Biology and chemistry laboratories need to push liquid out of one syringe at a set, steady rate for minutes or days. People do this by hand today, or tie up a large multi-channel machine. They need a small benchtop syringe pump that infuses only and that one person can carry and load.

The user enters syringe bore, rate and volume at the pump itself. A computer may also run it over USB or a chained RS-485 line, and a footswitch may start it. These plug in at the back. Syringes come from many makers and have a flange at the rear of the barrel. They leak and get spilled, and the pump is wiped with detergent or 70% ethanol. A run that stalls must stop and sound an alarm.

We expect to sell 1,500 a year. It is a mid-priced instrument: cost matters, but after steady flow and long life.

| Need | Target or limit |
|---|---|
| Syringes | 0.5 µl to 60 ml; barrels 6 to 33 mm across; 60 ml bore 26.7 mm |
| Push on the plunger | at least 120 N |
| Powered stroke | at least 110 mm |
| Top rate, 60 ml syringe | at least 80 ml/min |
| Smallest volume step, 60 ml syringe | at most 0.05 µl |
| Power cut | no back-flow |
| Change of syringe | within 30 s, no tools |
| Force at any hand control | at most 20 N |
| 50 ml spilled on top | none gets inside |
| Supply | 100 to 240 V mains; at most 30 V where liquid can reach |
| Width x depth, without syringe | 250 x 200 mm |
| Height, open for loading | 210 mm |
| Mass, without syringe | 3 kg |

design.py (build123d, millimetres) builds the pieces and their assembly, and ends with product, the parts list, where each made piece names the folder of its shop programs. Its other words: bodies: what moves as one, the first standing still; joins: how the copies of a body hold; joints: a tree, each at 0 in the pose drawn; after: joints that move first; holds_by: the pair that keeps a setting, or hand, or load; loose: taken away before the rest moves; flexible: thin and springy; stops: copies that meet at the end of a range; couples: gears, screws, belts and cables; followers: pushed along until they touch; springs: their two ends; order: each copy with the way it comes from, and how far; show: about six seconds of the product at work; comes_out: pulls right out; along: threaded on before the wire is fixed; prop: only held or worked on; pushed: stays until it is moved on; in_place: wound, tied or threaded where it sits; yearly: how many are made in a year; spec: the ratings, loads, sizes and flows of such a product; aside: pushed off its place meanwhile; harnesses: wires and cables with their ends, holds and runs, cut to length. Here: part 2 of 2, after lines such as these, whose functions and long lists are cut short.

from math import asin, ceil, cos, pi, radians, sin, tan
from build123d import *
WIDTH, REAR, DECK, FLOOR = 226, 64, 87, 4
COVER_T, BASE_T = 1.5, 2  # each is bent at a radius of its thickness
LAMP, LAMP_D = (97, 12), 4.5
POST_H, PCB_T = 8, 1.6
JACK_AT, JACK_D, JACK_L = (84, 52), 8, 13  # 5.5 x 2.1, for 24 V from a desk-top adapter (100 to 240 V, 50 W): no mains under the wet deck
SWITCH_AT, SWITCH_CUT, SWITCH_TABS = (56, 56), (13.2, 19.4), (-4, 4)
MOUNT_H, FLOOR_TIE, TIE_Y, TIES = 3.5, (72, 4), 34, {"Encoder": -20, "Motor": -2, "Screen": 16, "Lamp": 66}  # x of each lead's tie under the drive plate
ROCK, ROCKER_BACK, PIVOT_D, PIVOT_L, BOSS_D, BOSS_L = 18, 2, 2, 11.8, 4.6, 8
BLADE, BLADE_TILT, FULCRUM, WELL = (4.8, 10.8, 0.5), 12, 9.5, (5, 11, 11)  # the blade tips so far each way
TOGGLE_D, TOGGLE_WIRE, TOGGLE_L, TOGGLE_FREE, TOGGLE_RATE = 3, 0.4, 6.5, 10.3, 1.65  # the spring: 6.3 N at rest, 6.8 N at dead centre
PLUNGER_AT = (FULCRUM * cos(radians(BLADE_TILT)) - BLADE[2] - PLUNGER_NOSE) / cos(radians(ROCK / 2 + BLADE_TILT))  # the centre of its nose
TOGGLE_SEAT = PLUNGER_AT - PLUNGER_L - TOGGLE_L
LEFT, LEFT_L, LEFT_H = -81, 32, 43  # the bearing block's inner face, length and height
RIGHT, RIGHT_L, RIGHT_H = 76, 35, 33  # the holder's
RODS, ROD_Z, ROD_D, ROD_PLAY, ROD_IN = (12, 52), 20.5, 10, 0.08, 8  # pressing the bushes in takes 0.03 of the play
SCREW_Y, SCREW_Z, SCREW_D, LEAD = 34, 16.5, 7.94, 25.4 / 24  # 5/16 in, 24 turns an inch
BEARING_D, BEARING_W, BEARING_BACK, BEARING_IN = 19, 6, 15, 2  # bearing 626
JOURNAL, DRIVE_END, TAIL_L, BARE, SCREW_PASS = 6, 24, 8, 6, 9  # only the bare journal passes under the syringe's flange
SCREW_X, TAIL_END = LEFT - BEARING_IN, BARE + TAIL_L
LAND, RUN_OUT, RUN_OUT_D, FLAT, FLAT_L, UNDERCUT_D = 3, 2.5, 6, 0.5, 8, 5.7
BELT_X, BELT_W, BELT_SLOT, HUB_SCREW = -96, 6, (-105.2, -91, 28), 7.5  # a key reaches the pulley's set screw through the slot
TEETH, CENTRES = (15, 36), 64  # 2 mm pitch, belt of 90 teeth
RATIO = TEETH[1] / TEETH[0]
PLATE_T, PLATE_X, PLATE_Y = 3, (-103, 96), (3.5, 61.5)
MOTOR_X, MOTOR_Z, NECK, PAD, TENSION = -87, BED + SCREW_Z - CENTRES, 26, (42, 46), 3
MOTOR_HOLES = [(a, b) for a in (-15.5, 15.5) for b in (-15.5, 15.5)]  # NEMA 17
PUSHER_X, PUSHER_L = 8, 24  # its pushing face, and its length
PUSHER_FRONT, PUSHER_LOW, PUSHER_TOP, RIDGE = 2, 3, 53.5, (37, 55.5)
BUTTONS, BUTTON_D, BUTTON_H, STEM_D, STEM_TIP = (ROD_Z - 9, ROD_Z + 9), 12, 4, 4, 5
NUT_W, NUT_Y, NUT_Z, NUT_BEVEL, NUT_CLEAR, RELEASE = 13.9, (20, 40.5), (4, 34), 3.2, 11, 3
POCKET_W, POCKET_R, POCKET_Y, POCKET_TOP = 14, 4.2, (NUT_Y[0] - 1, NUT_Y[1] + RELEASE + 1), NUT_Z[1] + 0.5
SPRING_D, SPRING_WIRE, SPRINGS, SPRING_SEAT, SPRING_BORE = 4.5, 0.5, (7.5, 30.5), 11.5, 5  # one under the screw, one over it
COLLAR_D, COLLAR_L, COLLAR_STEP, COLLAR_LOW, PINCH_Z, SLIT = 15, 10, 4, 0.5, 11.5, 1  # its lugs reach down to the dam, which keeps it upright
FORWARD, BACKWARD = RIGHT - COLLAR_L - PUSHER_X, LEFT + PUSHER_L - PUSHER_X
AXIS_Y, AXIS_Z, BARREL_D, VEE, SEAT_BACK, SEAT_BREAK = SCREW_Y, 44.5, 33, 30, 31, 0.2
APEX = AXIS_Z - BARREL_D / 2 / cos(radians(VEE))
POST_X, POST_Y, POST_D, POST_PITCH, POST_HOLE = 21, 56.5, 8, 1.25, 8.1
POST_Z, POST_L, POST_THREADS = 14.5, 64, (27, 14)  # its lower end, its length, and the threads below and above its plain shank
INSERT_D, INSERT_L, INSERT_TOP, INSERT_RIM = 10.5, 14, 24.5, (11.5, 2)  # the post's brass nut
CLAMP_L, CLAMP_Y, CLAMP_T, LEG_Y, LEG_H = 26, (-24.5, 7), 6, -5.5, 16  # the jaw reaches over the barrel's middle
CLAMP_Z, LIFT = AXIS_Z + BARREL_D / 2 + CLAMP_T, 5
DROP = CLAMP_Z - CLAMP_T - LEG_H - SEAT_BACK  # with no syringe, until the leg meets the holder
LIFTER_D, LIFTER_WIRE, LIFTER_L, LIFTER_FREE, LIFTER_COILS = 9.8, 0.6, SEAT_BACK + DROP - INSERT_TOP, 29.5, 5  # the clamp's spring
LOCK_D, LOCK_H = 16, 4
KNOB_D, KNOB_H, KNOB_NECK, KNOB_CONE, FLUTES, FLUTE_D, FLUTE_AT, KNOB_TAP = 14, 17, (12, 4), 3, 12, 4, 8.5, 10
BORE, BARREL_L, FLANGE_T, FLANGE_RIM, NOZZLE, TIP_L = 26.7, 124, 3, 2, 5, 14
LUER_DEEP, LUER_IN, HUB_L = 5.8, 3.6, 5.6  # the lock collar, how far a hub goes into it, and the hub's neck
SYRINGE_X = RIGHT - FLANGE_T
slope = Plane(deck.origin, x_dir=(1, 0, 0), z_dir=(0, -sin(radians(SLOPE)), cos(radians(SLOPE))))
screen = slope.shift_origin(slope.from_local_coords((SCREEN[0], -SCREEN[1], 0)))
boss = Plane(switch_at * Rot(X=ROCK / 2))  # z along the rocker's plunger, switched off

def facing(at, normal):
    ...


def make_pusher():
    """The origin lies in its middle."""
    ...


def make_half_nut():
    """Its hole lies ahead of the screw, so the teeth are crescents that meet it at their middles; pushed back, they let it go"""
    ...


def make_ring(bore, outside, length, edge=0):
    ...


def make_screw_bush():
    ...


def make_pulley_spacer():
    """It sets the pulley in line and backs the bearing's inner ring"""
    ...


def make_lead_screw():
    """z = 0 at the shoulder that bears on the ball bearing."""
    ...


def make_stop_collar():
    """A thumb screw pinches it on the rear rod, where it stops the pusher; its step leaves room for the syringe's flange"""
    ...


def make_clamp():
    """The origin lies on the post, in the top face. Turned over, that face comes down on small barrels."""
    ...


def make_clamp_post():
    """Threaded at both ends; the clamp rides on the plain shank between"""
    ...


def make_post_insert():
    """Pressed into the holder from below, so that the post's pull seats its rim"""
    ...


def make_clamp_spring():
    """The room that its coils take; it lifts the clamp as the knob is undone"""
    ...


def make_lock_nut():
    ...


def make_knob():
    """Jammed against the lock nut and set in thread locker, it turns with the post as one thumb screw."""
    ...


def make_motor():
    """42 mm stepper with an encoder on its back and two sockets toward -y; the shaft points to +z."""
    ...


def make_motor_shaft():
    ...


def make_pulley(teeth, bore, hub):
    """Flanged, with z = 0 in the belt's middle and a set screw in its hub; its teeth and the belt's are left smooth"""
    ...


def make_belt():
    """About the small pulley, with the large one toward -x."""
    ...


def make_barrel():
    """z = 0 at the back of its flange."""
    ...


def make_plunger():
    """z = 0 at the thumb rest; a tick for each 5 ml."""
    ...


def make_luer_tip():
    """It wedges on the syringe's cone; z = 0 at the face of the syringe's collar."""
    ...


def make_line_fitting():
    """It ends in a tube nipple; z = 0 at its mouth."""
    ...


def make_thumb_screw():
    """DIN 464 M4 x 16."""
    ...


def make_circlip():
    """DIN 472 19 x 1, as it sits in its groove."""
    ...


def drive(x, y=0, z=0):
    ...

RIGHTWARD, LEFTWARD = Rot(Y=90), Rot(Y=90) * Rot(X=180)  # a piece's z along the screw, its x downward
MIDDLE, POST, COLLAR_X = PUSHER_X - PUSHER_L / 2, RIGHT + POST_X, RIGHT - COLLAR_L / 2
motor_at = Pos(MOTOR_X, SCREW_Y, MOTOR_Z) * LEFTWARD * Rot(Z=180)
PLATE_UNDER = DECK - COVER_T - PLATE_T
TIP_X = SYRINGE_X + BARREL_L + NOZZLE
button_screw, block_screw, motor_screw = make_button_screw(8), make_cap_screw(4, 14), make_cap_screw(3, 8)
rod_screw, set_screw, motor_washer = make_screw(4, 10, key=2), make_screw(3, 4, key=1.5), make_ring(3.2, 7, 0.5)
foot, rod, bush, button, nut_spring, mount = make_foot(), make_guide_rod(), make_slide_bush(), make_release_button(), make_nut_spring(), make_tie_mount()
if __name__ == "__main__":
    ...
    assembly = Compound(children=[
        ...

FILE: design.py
        Pos(drive(SCREW_X, SCREW_Y, SCREW_Z)) * RIGHTWARD * make_lead_screw(),  # Lead screw-1
        Pos(drive(SCREW_X, SCREW_Y, SCREW_Z)) * LEFTWARD * make_ring(JOURNAL, 10.2, BEARING_W),  # Inner ring-1
        Pos(drive(SCREW_X, SCREW_Y, SCREW_Z)) * LEFTWARD * make_ring(10.3, BEARING_D, BEARING_W, 0.3),  # Outer ring-1
        Pos(drive(SCREW_X, SCREW_Y, SCREW_Z)) * RIGHTWARD * make_circlip(),  # Circlip-1
        Pos(drive(SCREW_X - BEARING_W, SCREW_Y, SCREW_Z)) * LEFTWARD * make_pulley_spacer(),  # Pulley spacer-1
        Pos(drive(RIGHT, SCREW_Y, SCREW_Z)) * RIGHTWARD * make_screw_bush(),  # Screw bush-1
        Pos(drive(BELT_X, SCREW_Y, SCREW_Z)) * LEFTWARD * make_pulley(TEETH[1], JOURNAL, 14),  # Screw pulley-1
        Pos(BELT_X, SCREW_Y, MOTOR_Z) * LEFTWARD * make_pulley(TEETH[0], 5, 13),  # Motor pulley-1
        facing(drive(BELT_X - HUB_SCREW, SCREW_Y, SCREW_Z - JOURNAL / 2 + FLAT - 4), (0, 0, -1)) * set_screw,  # Set screw-1
        facing((BELT_X - HUB_SCREW, SCREW_Y, MOTOR_Z - 6), (0, 0, -1)) * set_screw,  # Set screw-2
        Pos(BELT_X, SCREW_Y, MOTOR_Z) * LEFTWARD * make_belt(),  # Belt-1
        motor_at * make_motor(),  # Motor-1
        Pos(MOTOR_X, SCREW_Y, MOTOR_Z) * LEFTWARD * make_motor_shaft(),  # Motor shaft-1
        *[motor_at * Pos(a, b, PLATE_T) * motor_washer for a, b in MOTOR_HOLES],  # Motor washer
        *[motor_at * Pos(a, b, PLATE_T + 0.5) * motor_washer for a, b in MOTOR_HOLES],  # Spring washer
        *[motor_at * Pos(a, b, PLATE_T + 1) * motor_screw for a, b in MOTOR_HOLES],  # Motor screw
        Pos(drive(MIDDLE)) * make_pusher(),  # Pusher-1
        *[Pos(drive(PUSHER_X - PUSHER_L, y, ROD_Z)) * RIGHTWARD * bush for y in RODS],  # Slide bush
        Pos(drive(MIDDLE)) * make_half_nut(),  # Half nut-1
        *[facing(drive(MIDDLE, NUT_Y[0], z), (0, 1, 0)) * button for z in BUTTONS],  # Release button
        *[facing(drive(MIDDLE, NUT_Y[1] - SPRING_SEAT, z), (0, 1, 0)) * nut_spring for z in SPRINGS],  # Nut spring
        Pos(drive(COLLAR_X, RODS[1])) * make_stop_collar(),  # Stop collar-1
        facing(drive(COLLAR_X, RODS[1] + COLLAR_D / 2, PINCH_Z), (0, 1, 0)) * make_thumb_screw(),  # Thumb screw-1
        Pos(drive(POST, POST_Y, CLAMP_Z)) * make_clamp(),  # Clamp-1
        Pos(drive(POST, POST_Y, POST_Z)) * make_clamp_post(),  # Clamp post-1
        Pos(drive(POST, POST_Y, INSERT_TOP)) * make_post_insert(),  # Post insert-1
        Pos(drive(POST, POST_Y, INSERT_TOP)) * make_clamp_spring(),  # Clamp spring-1
        Pos(drive(POST, POST_Y, CLAMP_Z)) * make_lock_nut(),  # Lock nut-1
        Pos(drive(POST, POST_Y, CLAMP_Z + LOCK_H)) * make_knob(),  # Knob-1
        Pos(drive(SYRINGE_X, AXIS_Y, AXIS_Z)) * RIGHTWARD * make_barrel(),  # Syringe barrel-1
        Pos(drive(PUSHER_X, AXIS_Y, AXIS_Z)) * RIGHTWARD * make_plunger(),  # Syringe plunger-1
        Pos(drive(TIP_X, AXIS_Y, AXIS_Z)) * RIGHTWARD * make_luer_tip(),  # Luer tip-1
        Pos(drive(TIP_X + TIP_L - LUER_IN, AXIS_Y, AXIS_Z)) * RIGHTWARD * make_line_fitting(),  # Line fitting-1
    ])


def copies(name, first, last):
    return [f"{name}-{k}" for k in range(first, last + 1)]


def put(what, way=None, travel=20):
    return {"put": [what] if isinstance(what, str) else what, **({"from": way, "travel": travel} if way else {})}


def thread(male, d, pitch, start, end):
    return {"male": male, "d": d, "pitch": pitch, "from": start, "to": end}


def hub_thread(hub, bore):
    return [thread(False, 3, 0.5, (hub / 2, 0, HUB_SCREW), (bore / 2, 0, HUB_SCREW))]


def lock_thread(z):
    """In a Luer collar whose face is at z."""
    return [{**thread(False, 8, 2.5, (0, 0, z), (0, 0, z - LUER_DEEP)), "starts": 2}]


def on_switch(z):
    return {"on": "Power switch-1", "by": "spade 4.8", "at": [SWITCH_AT[0], REAR - 13, SWITCH_AT[1] + z], "out": AHEAD, "row": FROM_RIGHT}


def on_jack(x):
    return {"on": "Power jack-1", "by": "solder", "at": [JACK_AT[0] + x, REAR - JACK_L, JACK_AT[1]], "out": AHEAD, "row": FROM_RIGHT}


def on_board(ref):
    return {"board": "Control board-1", "ref": ref}


def lead(name, unit, ref, to_tie, loop, wires, **plug):
    """From a unit in the top to its tie, and on to the board in a loop that lets the top lie upside down behind the base.
    wires: net, pin on the unit, pin on the board, size and colour, amps."""
    tie = {"tie": f"Tie mount-{list(TIES).index(name) + 2}", "at": [TIES[name], TIE_Y, PLATE_UNDER - MOUNT_H - 2], "along": BEHIND}
    return {"name": name, "after": "End cover-1", "ends": {"a": unit, "b": {**on_board(ref), **plug}}, "holds": {"tie": tie},
            "runs": [{"via": ["a", *to_tie, "tie", SERVICE_LOOP, *loop, "b"], "cover": "twisted"}],
            "wires": [[net, f"a.{a}", f"b.{b}", wire, amps] for net, a, b, wire, amps in wires]}


def act(name, joint, grip, at, by, curve, hold="Base-1"):
    """What a hand does; curve: joint value against force, or against torque on a screw."""
    return {"act": name, "joint": joint, "from": curve[0][0], "to": curve[-1][0], "grip": grip, "at": at, "hold": hold, "by": by, "curve": curve, "source": "worked"}


BLACK, STEEL, ALLOY = "black anodised", "stainless steel", "aluminium 6061-T6"
MOTOR = "stepper motor NEMA 17, 0.9 degree, 0.8 A, 0.3 N m, with encoder"
SWITCH = f"rocker switch 250 V 6 A, operating force 4 N, with compression spring {TOGGLE_WIRE} x {TOGGLE_D}, free length {TOGGLE_FREE} mm, {TOGGLE_RATE} N/mm"
ABOVE, BELOW, AHEAD, BEHIND, FROM_LEFT, FROM_RIGHT = [0, 0, 1], [0, 0, -1], [0, -1, 0], [0, 1, 0], [-1, 0, 0], [1, 0, 0]
OUTWARD, INWARD, OUT_OF_SEAT = list(slope.z_dir), list(-slope.z_dir), [0, -cos(radians(VEE + 2)), sin(radians(VEE + 2))]
COVER_NUTS = copies("Side nut", 1, 4) + copies("Side nut", 6, 9)
NUT = ["Half nut-1", *copies("Release button", 1, 2)]
COLLAR_AT, PINCH_AT = drive(COLLAR_X, RODS[1], ROD_Z), drive(COLLAR_X, RODS[1] + COLLAR_D / 2 + 8, PINCH_Z)
KNOB_AT, KNOB_OPEN = drive(POST, POST_Y, CLAMP_Z + LOCK_H + KNOB_H / 2), 360 * LIFT / POST_PITCH
THRUST, TORQUE = 133, 110  # N on the plunger; N mm of the motor at the 0.3 A that the driver's shunts allow
SERVICE_LOOP = 155
PER_MM = 360 * RATIO / LEAD  # degrees of the motor
PUSHER_BACK = {"motor": BACKWARD * PER_MM}
product = {
    "name": "Single-syringe infusion pump",
    "yearly": 1500,
    "pieces": {
        "Base": {"folder": "base", "material": "aluminium 5052-H32", "finish": "#c4c6ca paint"},
        "Cover": {"folder": "cover", "material": "stainless steel 304", "finish": STEEL},
        "Bezel": {"folder": "bezel", "material": "PET", "finish": "#6c6c6e plastic"},
        "Spill dam": {"folder": "spill_dam", "material": "stainless steel 304", "finish": STEEL},
        "Drive plate": {"folder": "drive_plate", "material": "aluminium 5052-H32", "finish": "aluminium"},
        "Bearing block": {"folder": "bearing_block", "material": ALLOY, "finish": BLACK},
        "End cover": {"folder": "end_cover", "material": "aluminium 5052-H32", "finish": BLACK},
        "Holder block": {"folder": "holder_block", "material": ALLOY, "finish": BLACK},
        "Pusher": {"folder": "pusher", "material": ALLOY, "finish": BLACK},
        "Clamp": {"folder": "clamp", "material": ALLOY, "finish": BLACK},
        "Knob": {"folder": "knob", "material": ALLOY, "finish": BLACK},
        "Lock nut": {"folder": "lock_nut", "material": ALLOY, "finish": BLACK},
        "Guide rod": {"folder": "guide_rod", "material": "stainless steel 303", "finish": STEEL},
        "Lead screw": {"folder": "lead_screw", "material": "stainless steel 303", "finish": STEEL},
        "Release button": {"folder": "release_button", "material": "stainless steel 303", "finish": STEEL, "threads": [thread(True, 3, 0.5, (0, 0, 1.1), (0, 0, STEM_TIP))]},
        "Stop collar": {"folder": "stop_collar", "material": ALLOY, "finish": BLACK},
        "Clamp post": {"folder": "clamp_post", "material": "stainless steel 17-4PH", "finish": STEEL},
        "Post insert": {"folder": "post_insert", "material": "brass C360", "finish": "brass"},
        "Clamp spring": {"folder": "clamp_spring", "material": "stainless steel 304"},
        "Pulley spacer": {"folder": "pulley_spacer", "material": "brass C360", "finish": "brass"},
        "Half nut": {"folder": "half_nut", "material": "brass C360", "finish": "brass",
                     "threads": [thread(False, 3, 0.5, (0, NUT_Y[0], z), (0, NUT_Y[0] + STEM_TIP + 0.8, z)) for z in BUTTONS]},
        "Slide bush": {"folder": "slide_bush", "material": "phosphor bronze", "finish": "bronze"},
        "Screw bush": {"folder": "screw_bush", "material": "phosphor bronze", "finish": "bronze"},
        "Nut spring": {"folder": "nut_spring", "material": "stainless steel 304"},
        "Control board": {"folder": "control_board", "material": "FR4"},
        "Side screw": {"bought": "ISO10642 M2.5x6", "material": "stainless steel 304"},
        "Side nut": {"bought": "CLINCH M2.5"},  # what is clinched into the stainless cover is of the hardened kind
        "Case screw": {"bought": "ISO7380 M3x8", "material": "stainless steel 304"},
        "Clinch nut": {"bought": "CLINCH M3"},
        "Standoff": {"bought": "STANDOFF M3x8"},
        "Board screw": {"bought": "ISO7380 M3x8", "material": "stainless steel 304"},
        "Power jack": {"bought": "JACK 5.5x2.1"},
        "Jack nut": {"bought": "ISO4035 M8x1"},
        "Tie mount": {"bought": "self-adhesive cable tie mount 12.5 x 12.5", "material": "PA6", "finish": "white plastic"},
        "Block screw": {"bought": "ISO4762 M4x14"},
        "Rod screw": {"bought": "ISO4026 M4x10"},
        "Set screw": {"bought": "ISO4026 M3x4"},
        "Motor screw": {"bought": "ISO4762 M3x8"},
        "Motor washer": {"bought": "ISO7089 M3"},
        "Spring washer": {"bought": "DIN137 M3"},
        "Thumb screw": {"bought": "knurled thumb screw DIN 464 M4x16", "material": "stainless steel 303", "finish": STEEL, "threads": [thread(True, 4, 0.7, (0, 0, 0), (0, 0, -16))]},
        "Circlip": {"bought": "internal circlip DIN 472 19 x 1", "material": "spring steel", "finish": "blackened steel", "flexible": True},
        "Inner ring": {"bought": "BEARING 626"},
        "Outer ring": {"bought": "BEARING 626", "finish": "blackened steel"},
        "Foot": {"bought": "screw-on foot 16 x 4", "material": "rubber", "finish": "black rubber"},
        "Power switch": {"bought": SWITCH, "material": "PA6 V0", "finish": "black plastic", "grams": 4},
        "Rocker": {"bought": SWITCH, "material": "PA6 V0", "finish": "black plastic", "grams": 1},
        "Switch spring": {"bought": SWITCH, "material": "spring steel", "finish": "steel"},
        "Switch plunger": {"bought": SWITCH, "material": "PA6 V0", "finish": "white plastic"},
        "Contact blade": {"bought": SWITCH, "material": "brass C260", "finish": "silver"},
        "Touchscreen": {"bought": "5 inch colour touchscreen display, serial, 5 V 1.2 W", "finish": "#ecebf4 plastic", "grams": 110},
        "Run lamp": {"bought": "snap-in LED lamp, green, 2 V 10 mA, with leads", "material": "PA6", "finish": "#8c918c plastic", "grams": 1},
        "Screw pulley": {"bought": "timing pulley 2 mm pitch, 36 teeth, bore 6", "material": ALLOY, "finish": "aluminium", "threads": hub_thread(14, JOURNAL)},
        "Motor pulley": {"bought": "timing pulley 2 mm pitch, 15 teeth, bore 5", "material": ALLOY, "finish": "aluminium", "threads": hub_thread(13, 5)},
        "Belt": {"bought": "timing belt 2 mm pitch, 180 x 6", "material": "rubber CR", "finish": "black rubber"},
        "Motor": {"bought": MOTOR, "finish": "blackened steel", "grams": 290, "threads": [thread(False, 3, 0.5, (a, b, 0), (a, b, -4.5)) for a, b in MOTOR_HOLES]},
        "Motor shaft": {"bought": MOTOR, "material": "steel C45", "finish": "steel"},
        "Syringe barrel": {"bought": "syringe 60 ml", "prop": True, "material": "PP medical", "finish": "clear", "grams": 22, "threads": lock_thread(BARREL_L + NOZZLE)},
        "Syringe plunger": {"bought": "syringe 60 ml", "material": "PP medical", "finish": "#dfe0e4 plastic", "grams": 14},
        "Luer tip": {"bought": "metal Luer lock tip", "material": "stainless steel 316", "finish": STEEL, "threads": lock_thread(TIP_L)},
        "Line fitting": {"bought": "female Luer to tube fitting", "prop": True, "material": "PP medical", "finish": "clear"},
    },
    "bodies": {
        "frame": ["Base-1"],
        "rotor": ["Motor shaft-1", "Motor pulley-1", "Set screw-2"],
        "screw": ["Lead screw-1", "Inner ring-1", "Pulley spacer-1", "Screw pulley-1", "Set screw-1"],
        "pusher": ["Pusher-1", *copies("Slide bush", 1, 2), *copies("Nut spring", 1, 2)],
        "nut": NUT,
        "collar": ["Stop collar-1"],
        "collar screw": ["Thumb screw-1"],
        "knob": ["Knob-1", "Lock nut-1", "Clamp post-1"],
        "clamp": ["Clamp-1"],
        "barrel": ["Syringe barrel-1"],
        "tip": ["Luer tip-1"],
        "plunger": ["Syringe plunger-1"],
        "line": ["Line fitting-1"],
        "rocker": ["Rocker-1", "Switch spring-1"],
        "toggle": ["Switch plunger-1"],
        "blade": ["Contact blade-1"],
    },
    "joins": [
        *[[nut, "Cover-1", "press"] for nut in [*COVER_NUTS, *copies("Standoff", 5, 8)]],
        *[[nut, "Base-1", "press"] for nut in ["Side nut-5", "Side nut-10", *copies("Clinch nut", 1, 4), *copies("Standoff", 1, 4)]],
        *[[bush, "Pusher-1", "press"] for bush in copies("Slide bush", 1, 2)],
        ["Screw bush-1", "Holder block-1", "press"],
        ["Post insert-1", "Holder block-1", "press"],
        ["Inner ring-1", "Lead screw-1", "press"],
        ["Bezel-1", "Cover-1", "glue"],
        # Bedded in silicone sealant round the bolt holes and the belt's slot; it also fills the hem's ends and the ridge's corners
        *[["Spill dam-1", part, "glue"] for part in ("Cover-1", "Bearing block-1", "Holder block-1")],
        ["Tie mount-1", "Base-1", "glue"],
        *[[mount, "Drive plate-1", "glue"] for mount in copies("Tie mount", 2, 5)],
        *[[part, "Clamp post-1", "glue"] for part in ("Knob-1", "Lock nut-1")],  # thread locker
        *[[button, "Half nut-1", "glue"] for button in copies("Release button", 1, 2)],  # thread locker
        ["Run lamp-1", "Cover-1", "snap"],
        ["Power switch-1", "Base-1", "snap"],
    ],
    "joints": [
        {"name": "motor", "type": "hinge", "on": "frame", "moves": "rotor", "at": [BELT_X, SCREW_Y, MOTOR_Z], "axis": [-1, 0, 0], "range": [BACKWARD * PER_MM, FORWARD * PER_MM]},
        {"name": "screw", "type": "hinge", "on": "frame", "moves": "screw", "at": drive(LEFT, SCREW_Y, SCREW_Z), "axis": [-1, 0, 0]},
        {"name": "pusher", "type": "slide", "on": "frame", "moves": "pusher", "at": drive(MIDDLE, RODS[0], ROD_Z), "axis": [1, 0, 0], "range": [BACKWARD, FORWARD]},
        {"name": "release", "type": "slide", "on": "pusher", "moves": "nut", "at": drive(MIDDLE, NUT_Y[0], ROD_Z), "axis": [0, 1, 0], "range": [0, RELEASE]},
        {"name": "collar screw", "type": "screw", "on": "collar", "moves": "collar screw", "at": PINCH_AT, "axis": [0, 1, 0], "pitch": 0.7, "range": [0, 360 * 12], "comes_out": True},
        {"name": "collar", "type": "slide", "on": "frame", "moves": "collar", "at": COLLAR_AT, "axis": [1, 0, 0], "range": [BACKWARD - FORWARD, 0],
         "after": {"collar screw": 180, **PUSHER_BACK}, "holds_by": ["Stop collar-1", "Guide rod-2"]},
        {"name": "knob", "type": "screw", "on": "frame", "moves": "knob", "at": drive(POST, POST_Y, SEAT_BACK), "axis": [0, 0, 1], "pitch": POST_PITCH,
         "range": [360 * rise / POST_PITCH for rise in (-DROP, INSERT_TOP - POST_Z)], "comes_out": True},
        # With the knob out, the clamp lifts off and is turned over for barrels under 20 across
        {"name": "clamp", "type": "slide", "on": "frame", "moves": "clamp", "at": drive(POST, POST_Y, CLAMP_Z), "axis": [0, 0, 1], "range": [-DROP, LIFT]},
        {"name": "syringe", "type": "slide", "on": "frame", "moves": "barrel", "at": drive(POST, AXIS_Y, AXIS_Z), "axis": OUT_OF_SEAT, "range": [0, 60],
         "after": {"knob": KNOB_OPEN, "clamp": LIFT}, "loose": True},
        {"name": "plunger", "type": "slide", "on": "barrel", "moves": "plunger", "at": drive(RIGHT, AXIS_Y, AXIS_Z), "axis": [1, 0, 0], "range": [BACKWARD, FORWARD + 1],
         "after": PUSHER_BACK, "comes_out": True},
        {"name": "tip", "type": "slide", "on": "barrel", "moves": "tip", "at": drive(TIP_X, AXIS_Y, AXIS_Z), "axis": [1, 0, 0], "range": [0, 10],
         "loose": True, "holds_by": ["Luer tip-1", "Syringe barrel-1"]},
        {"name": "line", "type": "slide", "on": "tip", "moves": "line", "at": drive(TIP_X + TIP_L, AXIS_Y, AXIS_Z), "axis": [1, 0, 0], "range": [0, 10],
         "loose": True, "holds_by": ["Line fitting-1", "Luer tip-1"]},
        {"name": "power", "type": "hinge", "on": "frame", "moves": "rocker", "at": [SWITCH_AT[0], REAR, SWITCH_AT[1]], "axis": [-1, 0, 0], "range": [0, ROCK]},
        {"name": "toggle", "type": "slide", "on": "rocker", "moves": "toggle", "at": boss.from_local_coords((0, 0, PLUNGER_AT)), "axis": list(boss.z_dir), "range": [-0.8, 0.2]},
        {"name": "contact", "type": "hinge", "on": "frame", "moves": "blade", "at": [SWITCH_AT[0], REAR - FULCRUM, SWITCH_AT[1]], "axis": [1, 0, 0], "range": [0, 2 * BLADE_TILT]},
    ],
    "stops": [
        {"joint": "pusher", "at": FORWARD, "between": ["Pusher-1", "Stop collar-1"]},
        {"joint": "pusher", "at": BACKWARD, "between": ["Pusher-1", "Bearing block-1"]},
        {"joint": "release", "at": RELEASE, "between": ["Release button-1", "Pusher-1"]},
        {"joint": "release", "at": 0, "between": ["Half nut-1", "Lead screw-1"]},
        {"joint": "clamp", "at": -DROP, "between": ["Clamp-1", "Holder block-1"]},
        *[{"joint": "power", "at": end, "between": ["Rocker-1", "Power switch-1"]} for end in (0, ROCK)],
        *[{"joint": "contact", "at": end, "between": ["Contact blade-1", "Power switch-1"]} for end in (0, 2 * BLADE_TILT)],
    ],
    "couples": [
        {"follows": "screw", "drive": "motor", "ratio": 1 / RATIO, "between": ["Screw pulley-1", "Motor pulley-1"], "belt": "Belt-1"},
        # Only while the half nut is shut: with the release held in, the pusher slides free
        {"follows": "pusher", "drive": "screw", "ratio": LEAD / 360, "between": ["Half nut-1", "Lead screw-1"]},
    ],
    "followers": [{"joint": "plunger", "between": ["Syringe plunger-1", "Pusher-1"], "pushed": True},
                  {"joint": "clamp", "between": ["Clamp-1", "Lock nut-1"], "toward": 1},
                  {"joint": "toggle", "between": ["Switch plunger-1", "Contact blade-1"], "toward": 1},
                  {"joint": "contact", "between": ["Contact blade-1", "Switch plunger-1"], "toward": 1}],
    "springs": [*[{"copy": f"Nut spring-{k}", "from": ["nut", drive(MIDDLE, NUT_Y[1] - SPRING_SEAT, z)], "to": ["pusher", drive(MIDDLE, POCKET_Y[1], z)]} for k, z in enumerate(SPRINGS, 1)],
                {"copy": "Clamp spring-1", "from": ["frame", drive(POST, POST_Y, INSERT_TOP)], "to": ["clamp", drive(POST, POST_Y, INSERT_TOP + LIFTER_L)]},
                {"copy": "Switch spring-1", "from": ["rocker", boss.from_local_coords((0, 0, TOGGLE_SEAT))], "to": ["toggle", boss.from_local_coords((0, 0, TOGGLE_SEAT + TOGGLE_L))]}],
    "order": [
        put("Base-1"),
        # The base's nuts and standoffs are clinched into bare metal before its coat, which is masked there
        put(copies("Clinch nut", 1, 4), ABOVE), put(copies("Standoff", 1, 4), BELOW), put("Side nut-5", FROM_RIGHT), put("Side nut-10", FROM_LEFT),
        put(copies("Foot", 1, 4), BELOW), put(copies("Case screw", 1, 4), BELOW),
        {"put": ["Control board-1"], "path": [[0, -4, 0], [0, 0, 10], [0, -12, 0], [0, 0, 70]]}, put(copies("Board screw", 1, 4), ABOVE), put("Tie mount-1", ABOVE),
        put("Power jack-1", BEHIND), put("Jack nut-1", AHEAD), put(["Power switch-1", "Rocker-1", "Switch spring-1", "Switch plunger-1", "Contact blade-1"], BEHIND, 30),
        {"group": "top", "steps": [
            put("Cover-1"), put(COVER_NUTS[:4], FROM_RIGHT), put(COVER_NUTS[4:], FROM_LEFT), put(copies("Standoff", 5, 8), OUTWARD),
            put("Touchscreen-1", INWARD), put(copies("Board screw", 5, 8), INWARD), put("Bezel-1", OUTWARD), put("Run lamp-1", OUTWARD),
            put("Spill dam-1", ABOVE),
            {"group": "drive", "steps": [
                put("Pusher-1"), put(copies("Slide bush", 1, 2), FROM_RIGHT, 30),
                {"group": "nut", "steps": [put("Half nut-1"), put(copies("Nut spring", 1, 2), BEHIND)]},
                put("@nut", BELOW, 40), put(copies("Release button", 1, 2), AHEAD, 30),
                {"group": "head", "steps": [
                    put("Bearing block-1"),
                    # The bearing is pressed on the screw by its inner ring, and then slides into the block
                    {"group": "spindle", "steps": [put("Lead screw-1"), put(["Inner ring-1", "Outer ring-1"], FROM_LEFT, 30)]},
                    put("@spindle", FROM_RIGHT, 30), put("Circlip-1", FROM_RIGHT, 170), put(copies("Guide rod", 1, 2), FROM_RIGHT)]},
                {**put("@head", FROM_LEFT, 105), "aside": {copy: [0, RELEASE, 0] for copy in NUT}},
                put("Stop collar-1", FROM_RIGHT), put("Thumb screw-1", BEHIND),
                {"group": "holder", "steps": [put("Holder block-1"), put("Screw bush-1", FROM_LEFT), put("Post insert-1", BELOW, 30)]},
                put("@holder", FROM_RIGHT), put(copies("Rod screw", 1, 4), BELOW)]},
            put("@drive", ABOVE), put("Drive plate-1", BELOW, 90), put(copies("Block screw", 1, 4), BELOW), put(copies("Tie mount", 2, 5), BELOW),
            put("Pulley spacer-1", FROM_LEFT, 30), put("Screw pulley-1", FROM_LEFT, 30), put("Set screw-1", BELOW),
            {"put": ["Motor-1", "Motor shaft-1"], "path": [[25, 0, 0], [0, 0, -70]]}, *[put(copies(name, 1, 4), FROM_LEFT) for name in ("Motor washer", "Spring washer", "Motor screw")],
            # The belt is fed down through the deck and slipped over both pulleys from the left
            put("Motor pulley-1", FROM_LEFT), put("Set screw-2", BELOW), {"put": ["Belt-1"], "in_place": "threaded"},
            put("End cover-1", FROM_LEFT), put(copies("Side screw", 11, 12), FROM_LEFT)]},
        put("@top", ABOVE, 100), put(copies("Side screw", 1, 5), FROM_LEFT), put(copies("Side screw", 6, 10), FROM_RIGHT),
        {"group": "syringe", "steps": [put(["Syringe barrel-1", "Syringe plunger-1"]), put("Luer tip-1", FROM_RIGHT), put("Line fitting-1", FROM_RIGHT)]},
        put("@syringe", ABOVE, 50), put("Clamp spring-1", ABOVE, 30), put("Clamp-1", ABOVE, 30),
        {"group": "knob", "steps": [put("Clamp post-1"), put("Lock nut-1", ABOVE), put("Knob-1", ABOVE)]},
        put("@knob", ABOVE, 60),
    ],
    "harnesses": [
        {"name": "Switch link", "after": "Power switch-1", "ends": {"jack": on_jack(-2), "switch": on_switch(SWITCH_TABS[1])},
         "runs": [["jack", 55, [72, 24, 58], "switch"]], "wires": [["+24V in", "jack.1", "switch.1", "AWG20 red", 1]]},
        {"name": "24 V", "after": "Power switch-1", "ends": {"jack": on_jack(2), "switch": on_switch(SWITCH_TABS[0]), "board": on_board("J1")},
         "holds": {"tie": {"tie": "Tie mount-1", "at": [*FLOOR_TIE, FLOOR + BASE_T + MOUNT_H + 2], "along": AHEAD}},
         "runs": [["switch", 62, "tie"], ["jack", 68, "tie"], {"via": ["tie", 90, [64, -20, 24], [42, -14, 44], "board"], "cover": "twisted"}],
         "wires": [["VIN", "switch.1", "board.1", "AWG20 red", 1], ["GND", "jack.1", "board.2", "AWG20 black", 1]]},
        lead("Motor", {"on": "Motor-1", "by": "JST PH 6", "at": (motor_at * Pos(0, -27, -35)).position, "out": AHEAD, "row": ABOVE}, "J2",
             [115, [-48, -12, 48], [-36, 2, 68], [-8, 14, 74]], [[4, 54, 64], [10, 46, 42], [-4, 20, 50], [-22, 8, 46]],
             [["A1", 1, 1, "AWG24 black", 0.8], ["A2", 3, 2, "AWG24 green", 0.8], ["B2", 4, 3, "AWG24 red", 0.8], ["B1", 6, 4, "AWG24 blue", 0.8]]),
        lead("Encoder", {"on": "Motor-1", "by": "JST PH 5", "keyed": "label", "at": (motor_at * Pos(0, -20, -48)).position, "out": AHEAD, "row": ABOVE}, "J3",
             [75, [-36, 0, 50], [-26, 14, 66]], [[-18, 54, 66], [-10, 54, 38], [0, 36, 34], [-6, 26, 54], [-22, 27, 48]],
             [["+5V", 1, 1, "AWG26 red", 0.03], ["ENC_A", 2, 2, "AWG26 white", 0.01], ["ENC_B", 3, 3, "AWG26 yellow", 0.01], ["GND", 5, 5, "AWG26 black", 0.03]]),
        lead("Screen", {"on": "Touchscreen-1", "by": "JST PH 4", "at": screen.from_local_coords((-20, 28, -POST_H - PCB_T - 6)), "out": INWARD, "row": FROM_RIGHT}, "J4",
             [80, [-12, -6, 50], [10, 12, 68]], [[24, 54, 66], [30, 42, 44], [18, 10, 48], [4, -10, 42]],
             [["+5V", 1, 1, "AWG26 red", 0.25], ["LCD_TX", 2, 2, "AWG26 white", 0.01], ["LCD_RX", 3, 3, "AWG26 yellow", 0.01], ["GND", 4, 4, "AWG26 black", 0.25]]),
        lead("Lamp", {"on": "Run lamp-1", "by": "lead", "at": slope.from_local_coords((LAMP[0], -LAMP[1], -10)), "out": INWARD, "row": FROM_RIGHT, "pitch": 1.5}, "J5",
             [65, [88, 2, 62], [70, 16, 72]], [[58, 48, 76], [42, 40, 72], [36, 10, 70], [42, -4, 56], [43, 12, 44]],
             [["LAMP_A", 1, 1, "AWG26 red", 0.01], ["LAMP_K", 2, 2, "AWG26 black", 0.01]], fitted_in_place=True),
    ],
    "show": [
        {"move": {"power": ROCK}, "seconds": 0.3},
        {"light": True, "seconds": 0.5},
        {"move": {"motor": FORWARD * PER_MM}, "seconds": 3.5, "steady": True},
        {"move": {"release": RELEASE}, "seconds": 0.5},
        {"move": {"motor": -20 * PER_MM}, "seconds": 1},
        {"move": {"release": 0}, "seconds": 0.5},
    ],
    "spec": {
        "grams": 2660, "volts": 24, "watts": 50, "range_c": [4, 40],
        "mates": [["Luer tip-1", "luer male lock"], ["Luer tip-1", "luer female lock"]],
        "wetted": ["Syringe barrel-1", "Syringe plunger-1", "Luer tip-1", "Line fitting-1"], "meets": ["water", "ethanol"],
        "flows": [{"of": "water", "bar": 2.4, "in": drive(SYRINGE_X + BARREL_L - 5, AXIS_Y, AXIS_Z), "out": drive(TIP_X + TIP_L + 9, AXIS_Y, AXIS_Z), "bore": 1.5}],
        "work": [{"drive": "motor", "by": "motor", "out": "pusher", "travel": FORWARD - BACKWARD, "newtons": THRUST, "rated": TORQUE}],
        "loads": [{"on": "Pusher-1", "newtons": THRUST, "way": FROM_LEFT, "at": drive(PUSHER_X, AXIS_Y, AXIS_Z)},
                  {"on": "Holder block-1", "newtons": THRUST, "way": FROM_RIGHT, "at": drive(RIGHT, AXIS_Y, APEX)},
                  {"on": "Clamp-1", "newtons": 115, "way": ABOVE, "at": drive(POST, AXIS_Y, CLAMP_Z - CLAMP_T)}],
        "acts": [
            act("key press", "power", "Rocker-1", [SWITCH_AT[0], REAR + 4.8, SWITCH_AT[1] - 5.5], ["Switch spring-1", ["Switch plunger-1", "Contact blade-1"]],
                [[0, 4], [7, 2.8], [11, -1], [ROCK - 1, -1.8], [ROCK, 2]]),
            act("press release", "release", "Release button-2", drive(MIDDLE, PUSHER_FRONT - RELEASE - BUTTON_H, BUTTONS[1]), copies("Nut spring", 1, 2), [[0, 11], [RELEASE, 15]], "Pusher-1"),
            act("slide pusher back, release held in", "pusher", "Pusher-1", drive(MIDDLE, PUSHER_FRONT, RIGHT_H),
                [["Slide bush-1", "Guide rod-1"], ["Slide bush-2", "Guide rod-2"], "grease"], [[0, 2], [-2, 1.2], [BACKWARD, 1.2]]),
            act("loosen clamp knob", "knob", "Knob-1", KNOB_AT, [["Lock nut-1", "Clamp-1"], ["Clamp post-1", "Post insert-1"], "Clamp spring-1"], [[0, 120], [30, 5], [KNOB_OPEN, 5]]),
            act("lay syringe in", "syringe", "Syringe barrel-1", drive(SYRINGE_X + BARREL_L / 2, AXIS_Y, AXIS_Z), [], [[60, -0.3], [0, -0.3]]),
            act("tighten clamp knob", "knob", "Knob-1", KNOB_AT, [["Lock nut-1", "Clamp-1"], ["Clamp post-1", "Post insert-1"], "Clamp spring-1"], [[KNOB_OPEN, 5], [30, 5], [0, 150]]),
            act("loosen collar screw", "collar screw", "Thumb screw-1", PINCH_AT, [["Thumb screw-1", "Stop collar-1"]], [[0, 250], [90, 5], [180, 5]]),
            act("set stop collar", "collar", "Thumb screw-1", PINCH_AT, [["Stop collar-1", "Guide rod-2"]], [[0, 0.2], [-20, 0.2]]),
            act("tighten collar screw", "collar screw", "Thumb screw-1", PINCH_AT, [["Thumb screw-1", "Stop collar-1"]], [[180, 5], [90, 5], [0, 300]]),
            act("luer slip", "line", "Line fitting-1", drive(TIP_X + TIP_L + 3, AXIS_Y, AXIS_Z), [["Line fitting-1", "Luer tip-1"]], [[10, 0], [0.5, 0], [0, 25]], "Luer tip-1"),
        ],
    },
}
